We need a drill index case for machinists and toolrooms, sold empty. It holds a full letter set, A to Z: 26 jobber drills to ASME B94.11M, 5.94 to 10.49 mm in diameter, 98 to 133.4 mm long, about 0.9 kg in all. People are tired of digging in flat boxes, so lifting the lid should stand every drill up in one movement, with at least 25 mm showing to grip. It should then stay open by itself. Each drill has its own hole and goes in and out freely. We print the letters ourselves, so leave a plain strip at least 7 mm high along the holes.

Shut, it has to fit a tool-chest drawer: no more than 120 mm wide, 215 long and 60 high, and under 500 g empty. It also gets hung, full, on an 8 mm shop peg, and mustn't come open there. However it lies, the drills stay in their holes. A thumb should open it with no more than 20 N, whichever way it pulls, and the full lid should lift with under 5 N at its edge. Someone will push the open lid back too far, so it should take 10 N at its edge without bending. Expect oily hands and some damp, but it needn't be sealed. I'd like the same outer case to be long enough for a later set with 151 mm drills.

We'd make about 50,000 a year. It's a mid-priced product, so cost counts. We're a sheet-metal press shop: dies are fine at that volume, but any mould must be a plain two-part one, and nobody has time to adjust cases one by one.

---

**1. What the brief fixes**

The full case weighs about 14 N: 9 N of drills and 5 N of case. Three loads matter:
- hanging on the peg, 14 N through whatever holds the lid shut, unless the peg carries the box itself
- lifting the drills, whose weight lies about 45 mm from any pivot near their shanks
- 10 N on the edge of the open lid, which has a long lever

**2. Three rows that lie flat and stand up**

Drills standing permanently need 133 mm of height, against 60 allowed. So they lie down when the case is shut.

The holes add up to about 211 mm. Two equal rows, with webs of 1.2 mm, need about 120 mm before there are any side walls, which is the whole width allowed. Three rows fit: 7 large drills at the rear, 9 in the middle and 10 small ones in front. Their racks lie one on another in 47.5 mm. A fourth, even as shallow as the 13 mm front rack, would take the stack past 60 mm.

The box is 105 x 178.5 x 50 mm. A 151 mm drill in the rear rack would end more than 8 mm short of the front wall.

**3. One axis, one link**

All three racks turn on one axis, 35.5 mm from the rear wall. Springs at the pivot could raise them, but they would need about 9 N x 45 mm = 400 N·mm for a full set. They would throw up an empty rack and push on the catch whenever the case is shut. A link to each rack needs three links and three anchorages.

Instead, a single wire link joins the lid to the rear rack. The front edges of the rear rack's cheeks pick up the middle rack's foot, and the middle rack's panel picks up the front one's. The lengths of the feet set the fan: the rear rack leans back 8°, the middle one back 5° and the front one forward 10.5°.

The link is 43 mm long, from a loop 53 mm ahead of the hinge to an eye 65 mm from the pivot. The lid opens 133° while the rear rack turns 99.5°.

**4. Staying open, and being pushed too far**

The open lid leans 43° past vertical, so its weight keeps the link taut. Travel ends when two 6 mm heels on the rear rack stand flat on the floor.

Pushing the lid's edge with 10 N puts 10 x 181 / 35 = 52 N in the link, or about 55 N with the lid's own weight. The heels lie only 21 mm behind the pivot, so the pivots then carry about 150 N, far more than the drills' weight. This sizes the link and the bushes.

**5. Racks**

Each rack is one folded blank of 0.6 mm steel. The metal of its front window folds back as a second pierced shelf. Two guides, 10.6 to 13.7 mm apart over their outer faces, keep a drill upright; one sheet would let it flop.

- Holes are 0.2 to 0.3 mm over the drill, and paint takes 0.06 mm of that. The narrowest web is 1.6 mm, in the middle rack.
- Rack tops stand 77, 62 and 50 mm above the pivot, so each row shows above the one ahead. At least 28 mm of every drill stands clear.
- The plain strip between shelf and top is 8.2 mm high at its smallest, on the front rack.

**6. Pivots that can't be clamped solid**

The cheeks nest with 0.3 mm gaps. A blind rivet straight through them would squeeze them together. A flanged brass bush, 5 mm across and 3.6 mm long, takes the clamping. The cheeks turn on it in 5.2 mm holes, with 0.14 mm of play after painting.

**7. Keeping drills in their holes**

If the A drill, 98 mm long, slid to the front wall, its shank would end about 4 mm short of its lower guide. A stop on the floor, 148 mm from the rear wall, keeps about 23 mm of shank behind that guide. The stop leans 20° away, so points that touch it can swing up. A boss in the floor holds the shut racks up, so that the lowest points stay clear.

**8. A catch that can't also be the hanger**

Two pips on the front wall snap into windows in a tongue of the lid. They stand 1.3 mm high; 0.6 mm bridges the gap and 0.7 mm engages. The sheet gives, so there is no spring to buy. A flap on the tongue serves the thumb.

A case hung by that flap would pull the tongue the same way as a thumb does. The catch would have to hold more than 14 N and let go below 20 N, which is a narrow band, and a jerk could still exceed it and drop 1.4 kg on someone. So a lug low on the rear wall hangs the box itself. It is 1 mm thick, 26 mm wide and 17 mm long, with a 9 mm hole. Its welds sit 6 mm off the line of pull: 14 x 6 = 84 N·mm, or about 54 MPa in the 0.6 mm wall, under half of what would bend it for good. On the flap, a web fills the space between the two arms. The gaps left for them to spring over the tongue are 2.5 mm at most, so no peg fits there.

With the weight off the catch, the pips can be low. If 1.0 mm engaged, opening would take an estimated 17 N pulled forward and up, 22 N straight forward and 25 N straight up, against the 20 N allowed. The force follows the engagement, so 0.7 mm makes it 12, 15 and 18 N. An upturned full case puts at most the 12 N of lid, racks and drills on the catch.

On the peg the drills hang points down, and would slide out if the lid were opened. "Don't open on the peg" is therefore to be printed on the lid, between cover plate and hinge; the print isn't in the model yet.

**9. Sheet thickness**

All sheet is 0.6 mm, except the lug's. At 0.8 mm the case gains some 160 g. At 0.5 mm it would lose some 80 g, but stiffness falls to (0.5/0.6)³ = 58%, and the catch's estimated 18 N falls to 10 N, less than the 12 N that an upturned case can put on it. A 0.5 mm lid would also bend at its loop at about 12 x (0.5/0.6)² = 8 N, short of the 10 N asked.

**10. Making**

- **Box:** DC01 steel from a progressive die. The floor gets twelve openings, 13 mm wide, which a slim finger can still enter. Drawing it would mean a depth of over six times its 8 mm corner radius, with several draws. Instead the side walls wrap round the corners and are spot-welded inside the end walls on 15 mm laps. Side walls are raised last.
- **Drill stop:** DC01, one bend, with a foot long enough for spot-welding.
- **Hanging lug:** DC01, 1 mm thick, pierced for the peg, bent once and spot-welded to the box.
- **Lid:** DC01, a shallow draw. The loop's slits are cut before the draw; slots and windows are pierced after it. Knuckles and tongue are then curled.
- **Racks:** DC01, one progressive die each. Holes keep clear of bends. The rear rack's two ears are spot-welded.
- **Link:** hard-drawn spring wire, four bends in one plane, zinc plated and baked.
- **Hinge pin:** soft C10C wire, headed, pointed and zinc plated.
- **Bushes:** C260 brass, cold headed and pierced; the grade must be ductile.
- **Flap and cover plate:** acetal and polypropylene, each from a two-part mould. The flap parts through its pins' axis; the plate has openings through which its barbs are formed.
- **Bought:** two blind rivets, ISO 15979, 3.2 x 8.

Sheet parts are painted after forming and before assembly, black for the case and grey for the racks.

**11. Assembly**

1. Weld the stop into the box and the lug to its rear wall; paint the sheet parts and print the warning on the lid.
2. Nest the racks and push both bushes through from inside.
3. Lower the racks into the box and set the rivets from outside.
4. Snap the flap into the lid's tongue.
5. Offer up the lid, push the hinge pin through and peen its point.
6. Thread the link through the lid's loop and spring its ends into the rear rack.
7. Snap on the cover plate, which hides the loop's opening.
8. Open and shut the case, and try a set of drills.

**12. Check against the brief**

- 26 drills, each in its own hole, moving freely: met, 0.14 to 0.24 mm of clearance after painting.
- All raised in one movement, staying open: met, the lid rests 43° past vertical.
- 25 mm to grip: met, 28 mm at the least (T).
- Plain strip of 7 mm: met, 8.2 mm.
- Size shut: met, about 107 x 206 x 53 mm over flap, lug and cover plate.
- Under 500 g: met only at the sheet's nominal thickness, about 494 g: 485 g as drawn and some 9 g of paint. With a closed floor it would be 524 g, so the floor has about 6,460 mm² of openings, clear of heels, boss and stop: 6,460 x 0.6 x 0.00785 = 30 g less. That leaves only 500 - 494 = 6 g, or 0.1 x 6 / 80 = 0.008 mm of sheet, and mills hold it only to some hundredths, so thick sheet will miss the limit. More weight has to come off before the dies are made, and finished cases must be weighed. A thinner lid would bend under the 10 N push; a thinner box or thinner racks might save more, but are untried. The openings will let in some dirt, and a slim finger can touch the drills through them; the buyer is still to be asked about both, as narrower openings would add weight.
- Drills stay in their holes: met while the lid is shut, at least 22 mm of shank behind the lower guide. In an upturned case the catch must hold the lid, which is to be tested.
- Length for 151 mm drills: met in the rear row, with more than 8 mm to spare; the stop blocks drills that long in the two lower rows. That set needs its own racks, with all its long drills in the rear one.
- 8 mm peg: fits. Staying shut there when full: met. The lug carries the 14 N. The two lower rows, about 5 N of drills, can rest their points on the leaning stop and push towards the lid with 5 x tan 20° = 2 N, while the catch holds to 12 N at the least. An ordinary thumb pull on the flap, an estimated 12 to 18 N, will still open a full case there and let the drills slide out points down; only the printed warning guards against that. This stays open: the buyer must say whether a warning is enough, or else the flap needs a lock.
- Thumb force of 20 N in any direction: to be tested, estimated at 12 N pulled forward and up, 15 N straight forward and 25 x 0.7 = 18 N straight up. The pips' height rests on these estimates. Trial cases must show that every pull opens the lid below 20 N and that an upturned full case stays shut, before the box's die is finished.
- Lid lift under 5 N: to be tested, estimated at 2 N.
- 10 N on the open lid: to be tested. The lid is expected to bend at its loop at about 12 N, so there is little in hand.
- Oily hands and some damp: not shown. The sheet is painted, pin and link are zinc plated, and oil doesn't harm the two plastics, but paint can't reach between the welded laps. A damp test must show whether these need a sealer or zinc-coated sheet.
- Two-part moulds: met.
- No adjustment: to be tested. Nothing is set by hand, but the catch has to let go between 12 and 20 N every time, and each 0.1 mm of engagement makes 2.5 N. Straight up, that allows 12 / 25 = 0.48 to 20 / 25 = 0.8 mm; the tolerances of pips, walls and skirt have yet to be added up against it.
- Cost: not costed; dies, moulds and parts have to be priced for 50,000 a year before release.

design.py (build123d, millimetres) builds the pieces and their assembly, and ends with product, the parts list, where each made piece names the folder of its shop programs. Its other words: bodies: what moves as one, the first standing still; joins: how the copies of a body hold; joints: a tree, each at 0 in the pose drawn; holds_by: the pair that keeps a setting, or hand, or load; stops: copies that meet at the end of a range; loops: pins that close a linkage; followers: pushed along until they touch; order: each copy with the way it comes from, and how far; show: about six seconds of the product at work; set: formed after fitting; pushed: stays until it is moved on; in_place: wound, tied or threaded where it sits; limbs: a latch, tab or flap that bends as part of its piece; carries: the load of its use; yearly: how many are made in a year; spec: the ratings, loads, sizes and flows of such a product.

FILE: design.py
"""Letter-size drill index: a steel case whose lid raises three racks through a wire link."""
from collections import namedtuple
from math import atan2, cos, degrees, radians, sin, sqrt, tan

from build123d import *


T = 0.6  # sheet, and the inside radius of its bends
BEND = 2 * T  # outside radius

# Box: x across, y = 0 on the rear wall
WIDTH, LENGTH, HEIGHT, CORNER = 105, 178.5, 50, 8
SEAM_X = 42.2  # half the width of the end walls
LAP = 15  # the side walls' laps are spot-welded inside both end walls
WRAP_Z, LAP_Z, FLOOR_CORNER, RELIEF = 0.3, T + BEND, 6.4, 1.5  # bend reliefs at the floor's corners
RIM_DROP, RIM_NOTCHES = 0.7, ((-31, 34), (-149, 31))  # two lower stretches in each side wall's rim: y, length
SEAM_TAB, SEAM_CURL = 4, 90  # a tab of each front lap is curled out over the front wall's corner, and ends flush so that the lid seats
PIP_X, PIP_Z, PIP_D, PIP_H = 7, 36.8, 1.2, 1.3
DIMPLE_Y, DIMPLE_Z, DIMPLE_D, DIMPLE_H = -40.5, 26.5, 2, 0.9
GRIP_Y, GRIP_Z, GRIP_L, GRIP_CORNER, GRIP_DEPTH = -137, 22, 43, 0.8, 0.6
RIBS, RIB_PITCH, RIB_W = 5, 4.5, 2.2  # the grip is sunk in strips, so that its ribs run out into the wall
REST_X, REST_Y, REST_D, REST_H = -12, -80, 4, 2.1  # a boss in the floor, under the rack's heavy end, keeps the front drills' points off it
PIVOT_Y, PIVOT_Z = -35.5, 22.8
WRAP_X, WRAP_YS = WIDTH / 2 - CORNER, (-T - CORNER, T + CORNER - LENGTH)
SIDE_PATH = [(WRAP_X - LAP, -1.5 * T), (WIDTH / 2 - T / 2, -1.5 * T), (WIDTH / 2 - T / 2, 1.5 * T - LENGTH), (WRAP_X - LAP, 1.5 * T - LENGTH)]
GRIP_ZS = [GRIP_Z + (k - RIBS / 2) * RIB_PITCH for k in range(RIBS + 1)]
OPENING_CORNER = 3  # openings in the floor save weight, clear of the heels, the boss and the drill stop
OPENINGS = [(k * 15.5, y, 13, length) for k in (-2.5, -1.5, -0.5, 0.5, 1.5, 2.5) for y, length in ((-48, 48), (-106, 36))]  # x, y, width, length

# Drill stop: keeps the two lower rows in both their guides; it leans away, so that points which touch it rise clear
STOP_Y, STOP_W, STOP_H, STOP_FOOT, STOP_LEAN = -148, 90, 25, 14, 20

# Hanging lug: carries the box on a shop peg, which passes clear of the lid
LUG_T, LUG_W, LUG_L, LUG_H, LUG_CORNER, LUG_Z = 1, 26, 17, 11, 7, 0.5
PEG_D, PEG_Y = 9, 9.5

# Hinge: three knuckles on the box, two on the lid; the pin has a head, and its pointed end is peened over
PIN_D, PIN_HEAD_D, PIN_HEAD_H, PIN_POINT, HINGE_Z = 2, 3, 0.8, 0.5, 42
KNUCKLE_L, KNUCKLE_PITCH, END_PLAY, CURL = 14, 33, 0.3, 290
HINGE_BORE, REAR_WALL = PIN_D + 0.2, HINGE_Z - 2.2
HINGE_Y, HINGE_L, LID_KNUCKLE = HINGE_BORE / 2, 2 * KNUCKLE_PITCH + KNUCKLE_L, KNUCKLE_PITCH - KNUCKLE_L - 2 * END_PLAY

# Lid: shut, about the hinge axis
LID_OPEN = 133
SKIRT, SKIRT_GAP, LID_FILLET, LID_CORNER = 6.8, 0.6, 2.4, 9
LID_Z = HEIGHT - HINGE_Z + LID_FILLET - sqrt(LID_FILLET**2 - (LID_FILLET - SKIRT_GAP) ** 2)  # its fillet rests on the rim
LID_W, LID_REAR, LID_FRONT = WIDTH + 2 * SKIRT_GAP, HINGE_BORE / 2, -(HINGE_Y + LENGTH + SKIRT_GAP)
LID_Y, LID_L, RIM_Z = (LID_REAR + LID_FRONT) / 2, LID_REAR - LID_FRONT, LID_Z + T - SKIRT
BEAD_INSET, BEAD_CORNER, BEAD_R, BEAD_H = 9.7, 4.5, 3.4, 1
SHANK_Y, SHANK_L, SHANK_R, SHANK_H = -139, 24, 4, 0.8  # the embossed drill
LANDS, LAND_PITCH, LAND_SLANT, LAND_R, LAND_H = 4, 7.5, -25, 1.6, 0.5
PAD_Y, PAD_W, PAD_L, PAD_CORNER, PAD_DEPTH, PAD_DRAFT = -59.5, 43, 35, 6, 1.3, 50
PAD_Z = LID_Z - PAD_DEPTH
LOOP_Y, LOOP_L, LOOP_W, LOOP_H, LOOP_SEAT = -53.1, 14, 2.6, 1.8, 4.4
SLIT = 0.7  # punched on each side of the loop before it is pressed out, and beside bent tabs
LOOP_SLITS = [(s * (LOOP_W + SLIT) / 2, LOOP_Y, SLIT, LOOP_L + 1) for s in (-1, 1)]  # x, y, width, length

# Cover plate
COVER_T, COVER_H, BARB, BARB_H, BARB_Z, WINDOW = 1, 2.8, 0.35, 1.6, -T - 0.05, 1
TAB_Y, TAB_L, TAB_T = -65, 14, 0.7
TAB_X = 7.7  # the tabs stand wide enough apart for the link to lie between them
SLOT_W, TAB_FACE = TAB_T + BARB + 0.45, TAB_X + TAB_T - 0.05
TAB_SLOTS = [(s * (TAB_X + TAB_T - SLOT_W / 2), TAB_Y, SLOT_W, TAB_L + 0.4) for s in (-1, 1)]

# Flap: about its pins, reaching along +y
FLAP_W, FLAP_L, FLAP_T, FLAP_BULGE, FLAP_CORNER, FLAP_EDGE, FLAP_WEB, FLAP_RIM = 37, 19, 3.5, 0.8, 3, 0.6, 1.6, 1.4
GAP_W, GAP_H, GAP_Y = 30, 6.5, 5  # frees the flap's two arms, so that they can spring over the tongue's curl
FILL_Y, FILL_W, FILL_H = 6, 25, 6  # a web fills most of the gap, so that the case can't be hung from it
STUB_D, STUB_GRIP = 2.4, 1.2  # two stub pins snap into the ends of the tongue's curl
DOG_L, DOG_ANGLE = 1.5, 30  # a dog beside each pin meets a step in the curl, so that the flap always hangs outside the box
FLAP_LEAN, FLAP_SWING = 19, 150  # from where it lies on the tongue round to that step
NIB_X, NIB_Y, NIB_L, NIB_W = 10, GAP_Y + (GAP_H + FLAP_RIM) / 2, 4, 1  # it lies on two nibs, which keep a thumb's leverage off the pins

# Catch: the pips snap into two windows in the lid's tongue, whose sills press on their undersides
TONGUE_W, CATCH_W, CATCH_Z, CATCH_BORE = 36, 18, 32.4 - HINGE_Z, STUB_D + 0.3
CATCH_WINDOW, CATCH_PRELOAD = 4.4, 0.25
CATCH_Y, CURL_W, STEP_ANGLE = LID_FRONT - T - CATCH_BORE / 2, CATCH_W - 2 * DOG_L, 270 - FLAP_LEAN - FLAP_SWING - DOG_ANGLE
SILL_Z = PIP_Z - HINGE_Z - PIP_D / 2 - (PIP_H - SKIRT_GAP) + CATCH_PRELOAD
SHOULDER_Z = CATCH_Z + 1.8  # clear of the flap
NIB_H = (CATCH_BORE / 2 + (NIB_Y - NIB_W / 2) * sin(radians(FLAP_LEAN))) / cos(radians(FLAP_LEAN)) - 0.01
TONGUE = [(TONGUE_W / 2 + 1, RIM_Z), (TONGUE_W / 2, SHOULDER_Z), (CATCH_W / 2, SHOULDER_Z), (CATCH_W / 2, CATCH_Z)]

# Racks: upright, about the pivot, y to the rear; their cheeks nest 0.3 apart
Rack = namedtuple("Rack", "half front back top shelf sill step foot sole knee neck row span lean eyelet drills")
REAR = Rack(half=49.1, front=11.6, back=28.6, top=77, shelf=63.3, row=19.8, span=85, lean=8, eyelet=(20.5, 56.5, 7),
            sill=37.5, step=0, foot=-19, sole=80, knee=11, neck=30,
            drills=(10.49, 10.26, 10.08, 9.80, 9.58, 9.35, 9.09))  # Z to T
MIDDLE = Rack(half=50, front=-5.6, back=10.6, top=62, shelf=49.2, row=2.2, span=87, lean=5, eyelet=None, sill=30, step=0,
              foot=-12.5, sole=100, knee=-4.5, neck=47.5,
              drills=(8.84, 8.61, 8.43, 8.20, 8.03, 7.67, 7.49, 7.37, 7.14))  # S to K
FRONT = Rack(half=50.9, front=-18.9, back=-5.9, top=50, shelf=39.4, row=-12.6, span=88, lean=-10.5, eyelet=(-13, 30.5, 3), sill=26, step=2,
             foot=-7.5, sole=88, knee=3.5, neck=46,
             drills=(7.04, 6.91, 6.76, 6.63, 6.53, 6.35, 6.25, 6.15, 6.05, 5.94))  # J to A
DRILL_PLAY, LIP, STILE, STEP_W, CHEEK_DROP, FOOT_R = 0.25, 2, 3.6, 38, 1.4, 2
ARM_R = 4.5  # round the pivot
LIFT_Y, LIFT_Z = REAR.front - 1, -15  # below their arms the rear cheeks stand proud of the panel, and lift the middle rack by its toe
FLANGE_Y, FLANGE_Z, EYE_W, EYE_BORE, EYE_Z = REAR.back - T, 59.8, 14, 1.5, 58.8  # a flange stiffens the rear shelf; the link turns in a curl under it
EAR_X, EAR_H = 31, 9.4  # an ear on each cheek is spot-welded behind the flange's deep ends, through the window
EYE_Y, EAR_Z = FLANGE_Y - (T + EYE_BORE) / 2, REAR.shelf - T - EAR_H
FLANGE_GAP = [(EAR_X, EAR_Z), (EAR_X, FLANGE_Z), (EYE_W / 2, FLANGE_Z), (EYE_W / 2, EYE_Z)]
HEEL_L, HEEL_Y = 6, (PIVOT_Z - T + REAR.foot * cos(radians(REAR.lean))) / sin(radians(REAR.lean))  # the rear cheeks stop flat on the floor

# Pivots: a blind rivet (ISO 15979, 3.2 x 8) clamps a flanged bush to each side wall, and the three cheeks turn on the bush
RIVET_D, RIVET_BORE, HEAD_D, HEAD_H = 3.2, 1.9, 6.7, 0.9
TAIL_D, TAIL_H, BUSH_D, BUSH_FLANGE_D, BUSH_FLANGE_T, BUSH_PLAY = 4.6, 2, 5, 7.5, 0.6, 0.2
RIVET_HOLE, PIVOT_D, BUSH_L = RIVET_D + 0.1, BUSH_D + BUSH_PLAY, WIDTH / 2 - REAR.half + BUSH_PLAY

# Link: one flat wire form, cross part along x, legs along -y; it is threaded through the loop, and its ends spring into the rear rack's curl
WIRE, LINK_TOP, LINK_END, LINK_R = 1.2, 4, 10, 2.4
LINK_GRIP = 4

HINGE, PIVOT = Pos(0, HINGE_Y, HINGE_Z), Pos(0, PIVOT_Y, PIVOT_Z)
LID_AT = HINGE * Rot(-LID_OPEN, 0, 0)
FLAP_AT = LID_AT * Pos(0, CATCH_Y, CATCH_Z) * Rot(90 + FLAP_LEAN, 0, 0)
LOOP_AT = (LID_AT * Pos(0, LOOP_Y, PAD_Z - WIRE / 2 - 0.05)).position
EYE_AT = (PIVOT * Rot(-REAR.lean, 0, 0) * Pos(0, EYE_Y, EYE_Z)).position
LINK_L = (LOOP_AT - EYE_AT).length
LINK_PATH = [(EYE_W / 2 - LINK_GRIP, -LINK_L), (LINK_END, -LINK_L), (LINK_TOP, 0)]


def both_sides(half):
    return [*half, *[(-x, z) for x, z in half[::-1]]]


def fold(points, radius, width, t=T):
    """A strip of sheet along a mid-line of (y, z) points, with inside bend radii."""
    with BuildPart(mode=Mode.PRIVATE) as strip:
        with BuildSketch(Plane.YZ):
            with BuildLine():
                FilletPolyline(points, radius=[r + t / 2 for r in radius])
            trace(line_width=t)
        extrude(amount=width / 2, both=True)
    return strip.part


def curl(start, way, bore, angle, width, x=0, straight=False):
    """A strip that runs from (y, z) round a bore, clockwise for a positive angle, or the same length left straight."""
    with BuildPart(mode=Mode.PRIVATE) as strip:
        with BuildSketch(Plane.YZ.offset(x)):
            with BuildLine():
                if straight:
                    PolarLine(start, (bore + T) / 2 * radians(angle), direction=way)
                else:
                    JernArc(start, way, (bore + T) / 2, -angle)
            trace(line_width=T)
        extrude(amount=width / 2, both=True)
    return strip.part


def emboss(plane, length, width, height, corner=None):
    """Presses a form with 45 degree walls out of the sheet whose face is the plane; its ends are round unless it has a corner radius."""
    for depth, mode in ((0, Mode.ADD), (T, Mode.SUBTRACT)):
        with BuildSketch(plane.offset(-depth)) as base:
            if corner:
                RectangleRounded(length + 2 * height, width + 2 * height, corner + height)
            else:
                SlotOverall(length + 2 * height, width + 2 * height)
        extrude(base.sketch, height, taper=45, mode=mode)


def make_box():
    half, run, middle = WIDTH / 2, WRAP_YS[0] - WRAP_YS[1], -LENGTH / 2
    with BuildPart() as side:
        with BuildSketch():  # side wall, wrapped round both corners
            with BuildLine():
                FilletPolyline(SIDE_PATH, radius=CORNER - T / 2)
            trace(line_width=T)
        extrude(amount=HEIGHT)
        with Locations((0, middle, 0)):
            Box(WIDTH, 2 * LENGTH, 2 * WRAP_Z, mode=Mode.SUBTRACT)
            Box(WIDTH, run, 2 * BEND, mode=Mode.SUBTRACT)
            Box(2 * WRAP_X, 2 * LENGTH, 2 * LAP_Z, mode=Mode.SUBTRACT)
        with BuildSketch(Plane.YZ.offset(half)):
            for y, length in RIM_NOTCHES:
                with Locations((y, HEIGHT - RIM_DROP / 2)):
                    Trapezoid(length, RIM_DROP, 45, rotation=180)
            with Locations((PIVOT_Y, PIVOT_Z)):
                Circle(RIVET_HOLE / 2)
        extrude(amount=-T, mode=Mode.SUBTRACT)
        with BuildSketch(Plane.XZ.offset(-middle)):  # bend to the floor
            with BuildLine():
                CenterArc((half - BEND, BEND), BEND - T / 2, -90, 90)
            trace(line_width=T)
        extrude(amount=run / 2 - RELIEF, both=True)
        with Locations((SEAM_X - SEAM_TAB / 2, T - LENGTH, HEIGHT)):
            Box(SEAM_TAB + 2 * SLIT, 2 * BEND, 2 * BEND, mode=Mode.SUBTRACT)
            add(curl((T / 2, -BEND), (0, 1), 2 * T, -SEAM_CURL, SEAM_TAB))
        emboss(Plane.YZ.shift_origin((0, DIMPLE_Y, DIMPLE_Z)).offset(half), DIMPLE_D, DIMPLE_D, DIMPLE_H)
        for z in GRIP_ZS:
            emboss(-Plane.YZ.shift_origin((0, GRIP_Y, z)).offset(half - T), GRIP_L, RIB_PITCH - RIB_W, GRIP_DEPTH, GRIP_CORNER)
    with BuildPart() as box:
        with BuildSketch():  # floor
            with Locations((0, middle)):
                RectangleRounded(2 * (WRAP_X + FLOOR_CORNER), run + 2 * FLOOR_CORNER, FLOOR_CORNER)
                Rectangle(WIDTH - 2 * BEND, run - 2 * RELIEF)
        extrude(amount=T)
        add(fold([(-T / 2, REAR_WALL), (-T / 2, T / 2), (T / 2 - LENGTH, T / 2), (T / 2 - LENGTH, HEIGHT)], (T, T), 2 * SEAM_X))
        with BuildSketch():  # openings in the floor
            for x, y, width, length in OPENINGS:
                with Locations((x, y)):
                    RectangleRounded(width, length, OPENING_CORNER)
        extrude(amount=T, mode=Mode.SUBTRACT)
        with Locations(*[(x, -LENGTH, HEIGHT) for x in (-SEAM_X, SEAM_X)]):
            Box(2 * (SEAM_TAB + SLIT), 2 * BEND, 2 * BEND, mode=Mode.SUBTRACT)
        add([side.part, side.part.mirror(Plane.YZ)])
        emboss(Plane((REST_X, REST_Y, T)), REST_D, REST_D, REST_H)
        for x in (-PIP_X, PIP_X):
            emboss(Plane.XZ.offset(LENGTH).shift_origin((x, -LENGTH, PIP_Z)), PIP_D, PIP_D, PIP_H)
        for x in (-KNUCKLE_PITCH, 0, KNUCKLE_PITCH):
            with Locations((x, -T / 2, (REAR_WALL + HINGE_Z) / 2)):
                Box(KNUCKLE_L, T, HINGE_Z - REAR_WALL)
            add(curl((-T / 2, HINGE_Z), (0, 1), HINGE_BORE, CURL, KNUCKLE_L, x))
    return box.part


def make_stop():
    """z = 0 under its foot, y = 0 at its bend."""
    with BuildPart() as stop:
        add(fold([(STOP_FOOT, T / 2), (0, T / 2), (-STOP_H * tan(radians(STOP_LEAN)), T / 2 + STOP_H)], (T,), STOP_W))
    return stop.part


def make_lug():
    """z = 0 under its eye, y = 0 on the box's rear wall."""
    with BuildPart() as lug:
        add(fold([(LUG_L, LUG_T / 2), (LUG_T / 2, LUG_T / 2), (LUG_T / 2, LUG_H)], (LUG_T,), LUG_W, LUG_T))
        fillet(lug.edges().filter_by(Axis.Z).group_by(Axis.Y)[-1], LUG_CORNER)
        with BuildSketch():
            with Locations((0, PEG_Y)):
                Circle(PEG_D / 2)
        extrude(amount=LUG_T, mode=Mode.SUBTRACT)
    return lug.part


def lid_form(t, depth=30):
    """All that lies under the lid's inner face (t = 0) or outer face (t = T)."""
    with BuildPart() as form:
        with BuildSketch(Plane.XY.offset(LID_Z + t)):
            with Locations((0, LID_Y)):
                RectangleRounded(LID_W + 2 * t, LID_L + 2 * t, LID_CORNER + t)
        extrude(amount=-depth - t)
        fillet(form.edges().group_by(Axis.Z)[-1], LID_FILLET + t)
        with BuildLine(Plane.XY.offset(LID_Z + BEAD_H - BEAD_R)) as path:  # bead
            x, y = LID_W / 2 - BEAD_INSET, LID_L / 2 - BEAD_INSET
            FilletPolyline((x, LID_Y - y), (x, LID_Y + y), (-x, LID_Y + y), (-x, LID_Y - y), radius=BEAD_CORNER, close=True)
        with BuildSketch(Plane(path.wire() @ 0, x_dir=(0, 0, -1), z_dir=path.wire() % 0)):
            Circle(BEAD_R + t)
        sweep(path=path.wire())
        lands = [(SHANK_Y + SHANK_L / 2 + (k + 0.9) * LAND_PITCH, LAND_PITCH, LAND_SLANT, LAND_R, LAND_H) for k in range(LANDS)]
        for y, length, slant, r, h in [(SHANK_Y, SHANK_L, 0, SHANK_R, SHANK_H), *lands]:  # drill
            with BuildSketch(Pos(0, y, LID_Z + h - r) * Rot(0, 0, 90 + slant)):
                SlotCenterToCenter(length, 2 * (r + t))
                split(bisect_by=Plane.XZ)
            revolve(axis=Axis((0, y, LID_Z + h - r), (-sin(radians(slant)), cos(radians(slant)), 0)))
        grow = (T - t) * tan(radians(45 - PAD_DRAFT / 2))
        with BuildSketch(Plane.XY.offset(LID_Z + t)):  # pad
            with Locations((0, PAD_Y)):
                RectangleRounded(PAD_W + 2 * grow, PAD_L + 2 * grow, PAD_CORNER + grow)
        extrude(amount=-PAD_DEPTH, taper=PAD_DRAFT, mode=Mode.SUBTRACT)
        with BuildSketch(Plane.YZ.shift_origin((0, LOOP_Y, PAD_Z))) as loop:  # loop for the link
            Polygon((-LOOP_L / 2, T), (-LOOP_SEAT / 2, 0), (0, -LOOP_H), (LOOP_SEAT / 2, 0), (LOOP_L / 2, T), align=None)
            fillet(loop.vertices().sort_by(Axis.Y)[0], WIRE / 2 + 0.1)
            offset(amount=T - t)
        extrude(amount=(LOOP_W + SLIT) / 2 + (T / 2 - t) / 3, both=True, mode=Mode.SUBTRACT)
    return form.part


def make_lid(curled=True):
    with BuildPart() as lid:
        add(lid_form(T))
        add(lid_form(0, 31), mode=Mode.SUBTRACT)
        split(bisect_by=Plane.XY.offset(RIM_Z))
        with BuildSketch(Plane.XY.offset(LID_Z + T)):
            for x, y, width, length in LOOP_SLITS + TAB_SLOTS:
                with Locations((x, y)):
                    Rectangle(width, length)
        extrude(amount=-SKIRT, mode=Mode.SUBTRACT)
        with BuildSketch(Plane.XZ.offset(-LID_FRONT)):  # tongue
            Polygon(*both_sides(TONGUE[::-1]), align=None)
            with Locations(*[(x, SILL_Z + CATCH_WINDOW / 2) for x in (-PIP_X, PIP_X)]):
                RectangleRounded(CATCH_WINDOW, CATCH_WINDOW, T, mode=Mode.SUBTRACT)
        extrude(amount=T)
        for angle, width in ((STEP_ANGLE, CATCH_W), (CURL, CURL_W)):  # the curl carries the flap and rides over the pips
            add(curl((LID_FRONT - T / 2, CATCH_Z), (0, -1), CATCH_BORE, angle, width, straight=not curled))
        for x in (-KNUCKLE_PITCH / 2, KNUCKLE_PITCH / 2):
            with Locations((x, LID_REAR + T / 2, RIM_Z / 2)):
                Box(LID_KNUCKLE, T, RIM_Z)
            add(curl((LID_REAR + T / 2, 0), (0, -1), HINGE_BORE, CURL, LID_KNUCKLE, x, straight=not curled))
    return lid.part


def drill_holes(rack):
    """(x, diameter) of each hole, with equal webs between them."""
    sizes = [round(d + DRILL_PLAY, 1) for d in rack.drills]
    web = (rack.span - sum(sizes)) / (len(sizes) - 1)
    return [(sum(sizes[:k]) + k * web + d / 2 - rack.span / 2, d) for k, d in enumerate(sizes)]


def toe(rack):
    """Where the foot ends: just clear of the floor, or on the rack behind, which lifts this one."""
    if rack is REAR:
        return HEEL_Y - 2
    behind, face = (MIDDLE, MIDDLE.front) if rack is FRONT else (REAR, LIFT_Y)
    lag = radians(behind.lean - rack.lean)
    return (face + rack.foot * sin(lag)) / cos(lag) - 0.01

def cheek(rack):
    """The cheek's (y, z) corners; a circle round the pivot completes an arm."""
    root, top = rack.front + BEND, rack.top - CHEEK_DROP
    # The lower ends reach to the pivot and clear the shut lid
    lower = {REAR: [(rack.back, 9 * ARM_R), (HEEL_Y, rack.foot), (HEEL_Y - HEEL_L, rack.foot - HEEL_L * tan(radians(rack.lean))), (LIFT_Y, LIFT_Z),
                    (LIFT_Y, -ARM_R), (0, -ARM_R), (0, ARM_R), (root, rack.knee - 1.5)],
             MIDDLE: [(rack.back, 2 * ARM_R), (ARM_R, -ARM_R), (root, -ARM_R)],
             FRONT: [(rack.back, 3 * ARM_R), (0.7 * ARM_R, 0.7 * ARM_R), (0, -ARM_R), (root, -ARM_R)]}[rack]
    return [(root, top), *lower[::-1], (rack.back, top)]


def panel(rack):
    """The (x, z) corners of the front panel's right half, and of its window's."""
    edge, window, heel = rack.half - BEND, rack.half - STILE, rack.foot + FOOT_R + T
    waist = max(heel, -ARM_R - 1.5)
    outline = [(rack.sole / 2, heel), (rack.sole / 2, waist), (rack.neck, waist), (rack.neck, rack.knee), (edge, rack.knee), (edge, rack.top - BEND)]
    opening = [(STEP_W / 2 - rack.step, rack.sill - rack.step), (STEP_W / 2, rack.sill), (window, rack.sill),
               (window, rack.shelf + BEND + T), (window - BEND, rack.shelf + BEND + T), (window - BEND, rack.shelf + BEND)]
    return list(dict.fromkeys(outline)), list(dict.fromkeys(opening))

def make_rack(rack):
    y, back, edge, shelf_w = rack.front + T / 2, rack.back - T / 2, rack.half - BEND, 2 * (rack.half - STILE - BEND)
    outline, opening = panel(rack)
    with BuildPart() as part:
        with BuildSketch(Plane.YZ.offset(rack.half)):
            Polygon(*cheek(rack), align=None)
            if rack is not MIDDLE:
                Circle(ARM_R)
            Circle(PIVOT_D / 2, mode=Mode.SUBTRACT)
            if rack.eyelet:
                with Locations(rack.eyelet[:2]):
                    Circle(rack.eyelet[2] / 2, mode=Mode.SUBTRACT)
        extrude(amount=-T)
        with BuildSketch(Plane.XY.offset(rack.knee)):  # bend to the cheek
            with BuildLine():
                CenterArc((edge, rack.front + BEND), BEND - T / 2, -90, 90)
            trace(line_width=T)
        extrude(amount=rack.top - CHEEK_DROP - rack.knee)
        if rack is REAR:  # ear
            with Locations((rack.half, rack.back, EAR_Z + EAR_H / 2)):
                Box(BEND, 2 * (rack.back - FLANGE_Y + T / 2), EAR_H + 2 * SLIT, mode=Mode.SUBTRACT)
            with BuildSketch(Plane.XY.offset(EAR_Z)):
                with BuildLine():
                    FilletPolyline((rack.half - T / 2, FLANGE_Y - T), (rack.half - T / 2, FLANGE_Y + T), (EAR_X, FLANGE_Y + T), radius=1.5 * T)
                trace(line_width=T)
            extrude(amount=EAR_H)
        mirror(about=Plane.YZ)
        with BuildSketch(Plane.XZ.offset(-rack.front)):
            Polygon(*both_sides(outline), align=None)
            Polygon(*both_sides(opening), align=None, mode=Mode.SUBTRACT)
        extrude(amount=-T)
        z = rack.top - T / 2  # top, with its lip
        add(fold([(y, z - BEND), (y, z), (back, z), (back, rack.top + LIP)], (T, T), 2 * edge))
        fillet(part.edges().filter_by(Axis.Y).group_by(Axis.Z)[-1], BEND)
        with Locations((0, (rack.front + rack.back) / 2, z)):
            Box(2 * rack.half, rack.back - rack.front - 2 * (BEND + T), T)
        z = rack.shelf + T / 2  # second row of holes on a shelf, folded back out of the window
        end = [(FLANGE_Y, z), (FLANGE_Y, EAR_Z)] if rack is REAR else [(rack.back - T, z)]
        add(fold([(y, z + BEND), (y, z), *end], [T] * len(end), shelf_w))
        if rack is REAR:
            with BuildSketch(Plane.XZ.offset(-FLANGE_Y)):
                Polygon(*both_sides(FLANGE_GAP), align=None)
            extrude(amount=T / 2, both=True, mode=Mode.SUBTRACT)
            add(curl((FLANGE_Y, EYE_Z), (0, -1), EYE_BORE, CURL, EYE_W))
        with BuildSketch(Plane.XY.offset(rack.shelf)):
            for x, d in drill_holes(rack):
                with Locations((x, rack.row)):
                    Circle(d / 2)
        extrude(amount=rack.top - rack.shelf, mode=Mode.SUBTRACT)
        z = rack.foot + T / 2  # foot, on which the shanks stand
        add(fold([(y, z + FOOT_R + T), (y, z), (toe(rack), z)], (FOOT_R,), rack.sole))
    return part.part


def make_link():
    with BuildPart() as link:
        with BuildLine() as path:
            FilletPolyline(both_sides(LINK_PATH), radius=LINK_R)
        with BuildSketch(Plane.YZ.offset(LINK_PATH[0][0])):
            with Locations((-LINK_L, 0)):
                Circle(WIRE / 2)
        sweep(path=path.wire())
    return link.part


def make_flap():
    with BuildSketch() as outline:
        with BuildLine():
            Polyline((0, 0), (FLAP_W / 2, 0), (FLAP_W / 2, FLAP_T / 2))
            SagittaArc((FLAP_W / 2, FLAP_T / 2), (FLAP_W / 2, FLAP_L), -FLAP_BULGE)
            Line((FLAP_W / 2, FLAP_L), (0, FLAP_L))
            mirror(about=Plane.YZ)
        make_face()
        fillet(outline.vertices().group_by(Axis.Y)[-1], FLAP_CORNER)
    with BuildSketch() as slot:  # between the arms
        with Locations((0, GAP_Y)):
            SlotOverall(GAP_W, GAP_H)
    with BuildPart() as flap:
        extrude(outline.sketch, FLAP_T / 2, both=True)
        fillet(flap.edges().filter_by(Plane.XY), FLAP_EDGE)
        with BuildSketch(Plane.XY.offset(FLAP_WEB / 2)):  # recess inside the rims
            add(offset(outline.sketch, -FLAP_RIM, mode=Mode.PRIVATE))
            add(offset(slot.sketch, FLAP_RIM, mode=Mode.PRIVATE), mode=Mode.SUBTRACT)
            Rectangle(FLAP_W, 2 * GAP_Y, mode=Mode.SUBTRACT)
        recess = extrude(amount=FLAP_T, mode=Mode.SUBTRACT)
        mirror(recess, Plane.XY, mode=Mode.SUBTRACT)
        Cylinder(FLAP_T / 2, FLAP_W, rotation=(0, 90, 0))
        with BuildSketch(Plane.XY.offset(-NIB_H)):
            with Locations((NIB_X, NIB_Y)):
                Rectangle(NIB_L, NIB_W)
        extrude(amount=NIB_H - FLAP_WEB / 2, taper=-3)
        extrude(slot.sketch, FLAP_T, both=True, mode=Mode.SUBTRACT)
        Box(CATCH_W + 2 * END_PLAY, 2 * GAP_Y, FLAP_T, mode=Mode.SUBTRACT)
        with BuildSketch():  # web between the arms
            with Locations((0, FILL_Y)):
                Rectangle(FILL_W, FILL_H)
        extrude(amount=FLAP_WEB / 2, both=True)
        with BuildSketch(Plane.XY.rotated((-DOG_ANGLE, 0, 0))):  # dog
            Polygon((CURL_W / 2 + END_PLAY, 0), (GAP_W / 2, 0), (GAP_W / 2, FLAP_T / 2), (CURL_W / 2 + END_PLAY, FLAP_T / 2), align=None)
        revolve(axis=Axis.X, revolution_arc=2 * DOG_ANGLE)
        with BuildSketch(Plane.YZ.offset(CURL_W / 2 - STUB_GRIP)):
            Circle(STUB_D / 2)
        extrude(amount=DOG_L + STUB_GRIP + END_PLAY)
        chamfer(flap.edges().filter_by(lambda e: abs(e.center().X - CURL_W / 2 + STUB_GRIP) < 0.01 and e.center().Y < FLAP_T / 2), END_PLAY)
        mirror(about=Plane.YZ)
    return flap.part


def barb_windows():
    """The openings over the cover plate's barbs, through which the mould forms them."""
    with BuildPart(mode=Mode.PRIVATE) as windows:
        with BuildSketch(Plane.XY.offset(BARB_Z)):
            with GridLocations(2 * TAB_FACE + WINDOW, 0, 2, 1):
                Rectangle(WINDOW, TAB_L)
        extrude(amount=COVER_H - BARB_Z, taper=-3)
    return Pos(0, TAB_Y - PAD_Y) * windows.part


def make_cover():
    """Label plate in the lid's recess, on z = 0; it hides the lanced openings."""
    inset = PAD_DEPTH * tan(radians(PAD_DRAFT)) + 0.3
    with BuildPart() as cover:
        with BuildSketch():
            RectangleRounded(PAD_W - 2 * inset, PAD_L - 2 * inset, PAD_CORNER - inset)
        extrude(amount=COVER_H, taper=3)
        with BuildSketch():  # hollow, so that the tabs are long enough to spring
            RectangleRounded(PAD_W - 2 * (inset + COVER_T), PAD_L - 2 * (inset + COVER_T), PAD_CORNER - inset - COVER_T)
        extrude(amount=COVER_H - COVER_T, taper=3, mode=Mode.SUBTRACT)
        with BuildSketch(Plane.XZ.offset(PAD_Y - TAB_Y)):
            tip, root = BARB_Z - BARB_H, COVER_H - COVER_T
            Polygon((TAB_X - 0.1, root), (TAB_X, tip), (TAB_FACE - 0.2, tip), (TAB_FACE + BARB, BARB_Z - 0.3), (TAB_FACE + BARB, BARB_Z), (TAB_FACE, BARB_Z), (TAB_FACE, root), align=None)
            mirror(about=Plane.YZ)
        extrude(amount=TAB_L / 2, both=True)
        add(barb_windows(), mode=Mode.SUBTRACT)
    return cover.part


def make_bush():
    """z = 0 on the box's wall."""
    with BuildPart() as bush:
        with Locations((0, 0, -BUSH_L / 2)):
            Cylinder(BUSH_D / 2, BUSH_L)
        with Locations((0, 0, -BUSH_L - BUSH_FLANGE_T / 2)):
            Cylinder(BUSH_FLANGE_D / 2, BUSH_FLANGE_T)
        Hole(RIVET_HOLE / 2)
    return bush.part


def make_rivet():
    """Blind rivet as set; z = 0 under the head."""
    grip = T + BUSH_L + BUSH_FLANGE_T
    with BuildPart() as rivet:
        with Locations((0, 0, HEAD_H / 2)):
            Cylinder(HEAD_D / 2, HEAD_H)
        with Locations((0, 0, -grip / 2)):
            Cylinder(RIVET_D / 2, grip)
        with Locations((0, 0, -grip - TAIL_H / 2)):
            Cylinder(TAIL_D / 2, TAIL_H)
        fillet([rivet.edges().sort_by(Axis.Z)[k] for k in (0, -1)], HEAD_H / 2)
        Hole(RIVET_BORE / 2)
    return rivet.part


def make_pin(peened=True):
    with BuildPart() as pin:
        Cylinder(PIN_D / 2, HINGE_L, rotation=(0, 90, 0))
        with BuildSketch(Plane.YZ.offset(HINGE_L / 2)):
            Circle(PIN_HEAD_D / 2)
        extrude(amount=PIN_HEAD_H)
        chamfer(pin.edges().sort_by(Axis.X)[-1], PIN_POINT)
        if peened:
            mirror(about=Plane.YZ)
        else:
            extrude(pin.faces().sort_by(Axis.X)[0], PIN_HEAD_H * (PIN_HEAD_D / PIN_D) ** 2)
            chamfer(pin.edges().sort_by(Axis.X)[0], PIN_POINT)
    return pin.part


if __name__ == "__main__":
    bush, rivet = make_bush(), make_rivet()
    walls = [PIVOT * Pos(side * WIDTH / 2, 0, 0) * Rot(0, side * 90, 0) for side in (-1, 1)]
    link_slope = degrees(atan2(LOOP_AT.Z - EYE_AT.Z, LOOP_AT.Y - EYE_AT.Y))
    assembly = Compound(children=[
        Location() * make_box(),  # Box-1
        Pos(0, STOP_Y, T) * make_stop(),  # Drill stop-1
        Pos(0, 0, LUG_Z) * make_lug(),  # Hanging lug-1
        LID_AT * make_lid(),  # Lid-1
        HINGE * make_pin(),  # Hinge pin-1
        FLAP_AT * make_flap(),  # Flap-1
        LID_AT * Pos(0, PAD_Y, PAD_Z + T) * make_cover(),  # Cover plate-1
        PIVOT * Rot(-REAR.lean, 0, 0) * make_rack(REAR),  # Rear rack-1
        PIVOT * Rot(-MIDDLE.lean, 0, 0) * make_rack(MIDDLE),  # Middle rack-1
        PIVOT * Rot(-FRONT.lean, 0, 0) * make_rack(FRONT),  # Front rack-1
        *[wall * Pos(0, 0, -T) * bush for wall in walls],  # Bush
        *[wall * rivet for wall in walls],  # Rivet
        Pos(LOOP_AT) * Rot(link_slope, 0, 0) * make_link(),  # Link-1
    ])

X = [1, 0, 0]
SHUT, SAG = 91.8, 0.3  # from upright to where the middle rack lies on the front one, which the floor's boss stops so much sooner
product = {
    "name": "Letter drill index case",
    "yearly": 50000,
    "pieces": {
        "Box": {"folder": "box", "material": "steel DC01", "finish": "black paint"},
        "Drill stop": {"folder": "drill_stop", "material": "steel DC01", "finish": "black paint"},
        "Hanging lug": {"folder": "hanging_lug", "material": "steel DC01", "finish": "black paint"},
        "Lid": {"folder": "lid", "material": "steel DC01", "finish": "black paint"},
        "Hinge pin": {"folder": "hinge_pin", "material": "cold-heading steel C10C", "finish": "zinc steel", "set": True},
        "Flap": {"folder": "flap", "material": "acetal (POM)", "finish": "#38383c plastic"},
        "Cover plate": {"folder": "cover_plate", "material": "PP", "finish": "#38383c plastic"},
        "Rear rack": {"folder": "rear_rack", "material": "steel DC01", "finish": "#d3d9de paint"},
        "Middle rack": {"folder": "middle_rack", "material": "steel DC01", "finish": "#d3d9de paint"},
        "Front rack": {"folder": "front_rack", "material": "steel DC01", "finish": "#d3d9de paint"},
        "Bush": {"folder": "bush", "material": "brass C260", "finish": "brass"},
        "Rivet": {"bought": "blind rivet ISO 15979 3.2x8, brass plated", "material": "steel", "finish": "brass", "set": True},
        "Link": {"folder": "link", "material": "spring steel", "finish": "zinc steel"},
    },
    "bodies": {"box": ["Box-1", "Drill stop-1", "Hanging lug-1", "Hinge pin-1", "Bush-1", "Bush-2", "Rivet-1", "Rivet-2"], "lid": ["Lid-1", "Cover plate-1"], "flap": ["Flap-1"], "link": ["Link-1"],
               "rear": ["Rear rack-1"], "middle": ["Middle rack-1"], "front": ["Front rack-1"]},
    # The drill stop and the hanging lug are spot-welded; the spot welds on the box's laps and the rear rack's ears are drawn as whole faces
    "joins": [["Drill stop-1", "Box-1", "weld"], ["Hanging lug-1", "Box-1", "weld"], ["Hinge pin-1", "Box-1", "stake"], ["Cover plate-1", "Lid-1", "snap"], ["Flap-1", "Lid-1", "snap"],
              ["Rivet-1", "Bush-1", "stake"], ["Rivet-2", "Bush-2", "stake"]],
    "joints": [
        # The catch holds the lid shut; open, its weight holds it
        {"name": "lid", "type": "hinge", "on": "box", "moves": "lid", "at": HINGE.position, "axis": X, "range": [0, LID_OPEN], "holds_by": ["Lid-1", "Box-1"]},
        {"name": "flap", "type": "hinge", "on": "lid", "moves": "flap", "at": FLAP_AT.position, "axis": X, "range": [0, FLAP_SWING], "holds_by": "hand"},
        {"name": "link", "type": "hinge", "on": "lid", "moves": "link", "at": LOOP_AT, "axis": X},
        {"name": "rear", "type": "hinge", "on": "link", "moves": "rear", "at": EYE_AT, "axis": X},
        {"name": "middle", "type": "hinge", "on": "box", "moves": "middle", "at": PIVOT.position, "axis": X, "range": [0, SHUT + MIDDLE.lean]},
        # The front rack turns on the bushes like the others; its angle is counted from the middle rack
        {"name": "front", "type": "hinge", "on": "middle", "moves": "front", "at": PIVOT.position, "axis": X, "range": [FRONT.lean - MIDDLE.lean - SAG, 0]},
    ],
    "loops": [{"between": ["rear", "box"], "at": PIVOT.position, "axis": X}],
    # The front and middle feet bear on the racks behind them after some free travel, which fans the racks; the middle rack goes down by its own weight
    "followers": [{"joint": "middle", "between": ["Middle rack-1", "Rear rack-1"], "pushed": True},
                  {"joint": "front", "between": ["Front rack-1", "Box-1"], "toward": 1},
                  {"joint": "front wall", "between": ["front wall", "Lid-1"], "toward": -1}],
    # The catch's spring is the front wall between its laps, the lid's tongue and the rear wall at the hinge; all their give is laid in the wall
    "limbs": [{"name": "front wall", "of": "Box-1", "box": [[LAP - WRAP_X + 1, -LENGTH - 2, BEND], [WRAP_X - LAP - 1, T + 0.1 - LENGTH, HEIGHT + 1]],
               "at": [0, T / 2 - LENGTH, BEND], "axis": [-1, 0, 0], "range": [0, 1.8]}],
    # Open, the lid's weight keeps the link taut and the rear rack's heels on the floor
    "stops": [{"joint": "lid", "at": 0, "between": ["Rear rack-1", "Box-1"]}, {"joint": "lid", "at": LID_OPEN, "between": ["Lid-1", "Box-1"]}],
    # The bushes go in through the notches in the rear rack's panel, and hold the racks together on their way into the box
    "order": [
        {"put": ["Box-1"]},
        {"put": ["Drill stop-1"], "from": [0, 0, 1], "travel": 55},
        {"put": ["Hanging lug-1"], "from": [0, 1, 0], "travel": 30},
        {"group": "racks", "steps": [{"put": ["Middle rack-1"]}, {"put": ["Rear rack-1"], "from": [0, 1, 0], "travel": 40}, {"put": ["Front rack-1"], "from": [0, -1, 0], "travel": 40},
                                     {"put": ["Bush-1"], "path": [[10, 0, 0], [0, 50, 0]]}, {"put": ["Bush-2"], "path": [[-10, 0, 0], [0, 50, 0]]}]},
        {"put": ["@racks"], "path": [[0, -10, 0], [0, 0, 60]]},
        {"put": ["Rivet-1"], "from": [-1, 0, 0], "travel": 15},
        {"put": ["Rivet-2"], "from": [1, 0, 0], "travel": 15},
        {"group": "top", "steps": [{"put": ["Lid-1"]}, {"put": ["Flap-1"], "from": [0, -cos(radians(LID_OPEN)), sin(radians(LID_OPEN))], "travel": 10}]},
        {"put": ["@top"], "from": [0, 1, 0], "travel": 30},
        {"put": ["Hinge pin-1"], "from": [1, 0, 0], "travel": 100},
        {"put": ["Link-1"], "in_place": "threaded"},
        {"put": ["Cover plate-1"], "from": [0, sin(radians(LID_OPEN)), cos(radians(LID_OPEN))], "travel": 10},
    ],
    "carries": [{"on": ["Rear rack-1"], "newtons": 5}, {"on": ["Middle rack-1"], "newtons": 3.5}, {"on": ["Front rack-1"], "newtons": 2.5}],  # a full set of drills, and a quarter more
    "spec": {"size": [None, WIDTH + 2, None], "grams": 485, "work": [{"drive": "lid", "by": "finger", "out": "middle", "travel": 97}]},
    "show": [{"move": {"lid": LID_OPEN, "flap": FLAP_SWING}, "seconds": 2.6}, {"move": {"flap": 70}, "seconds": 0.8}, {"move": {"lid": 0, "flap": 0}, "seconds": 2.6}],
}
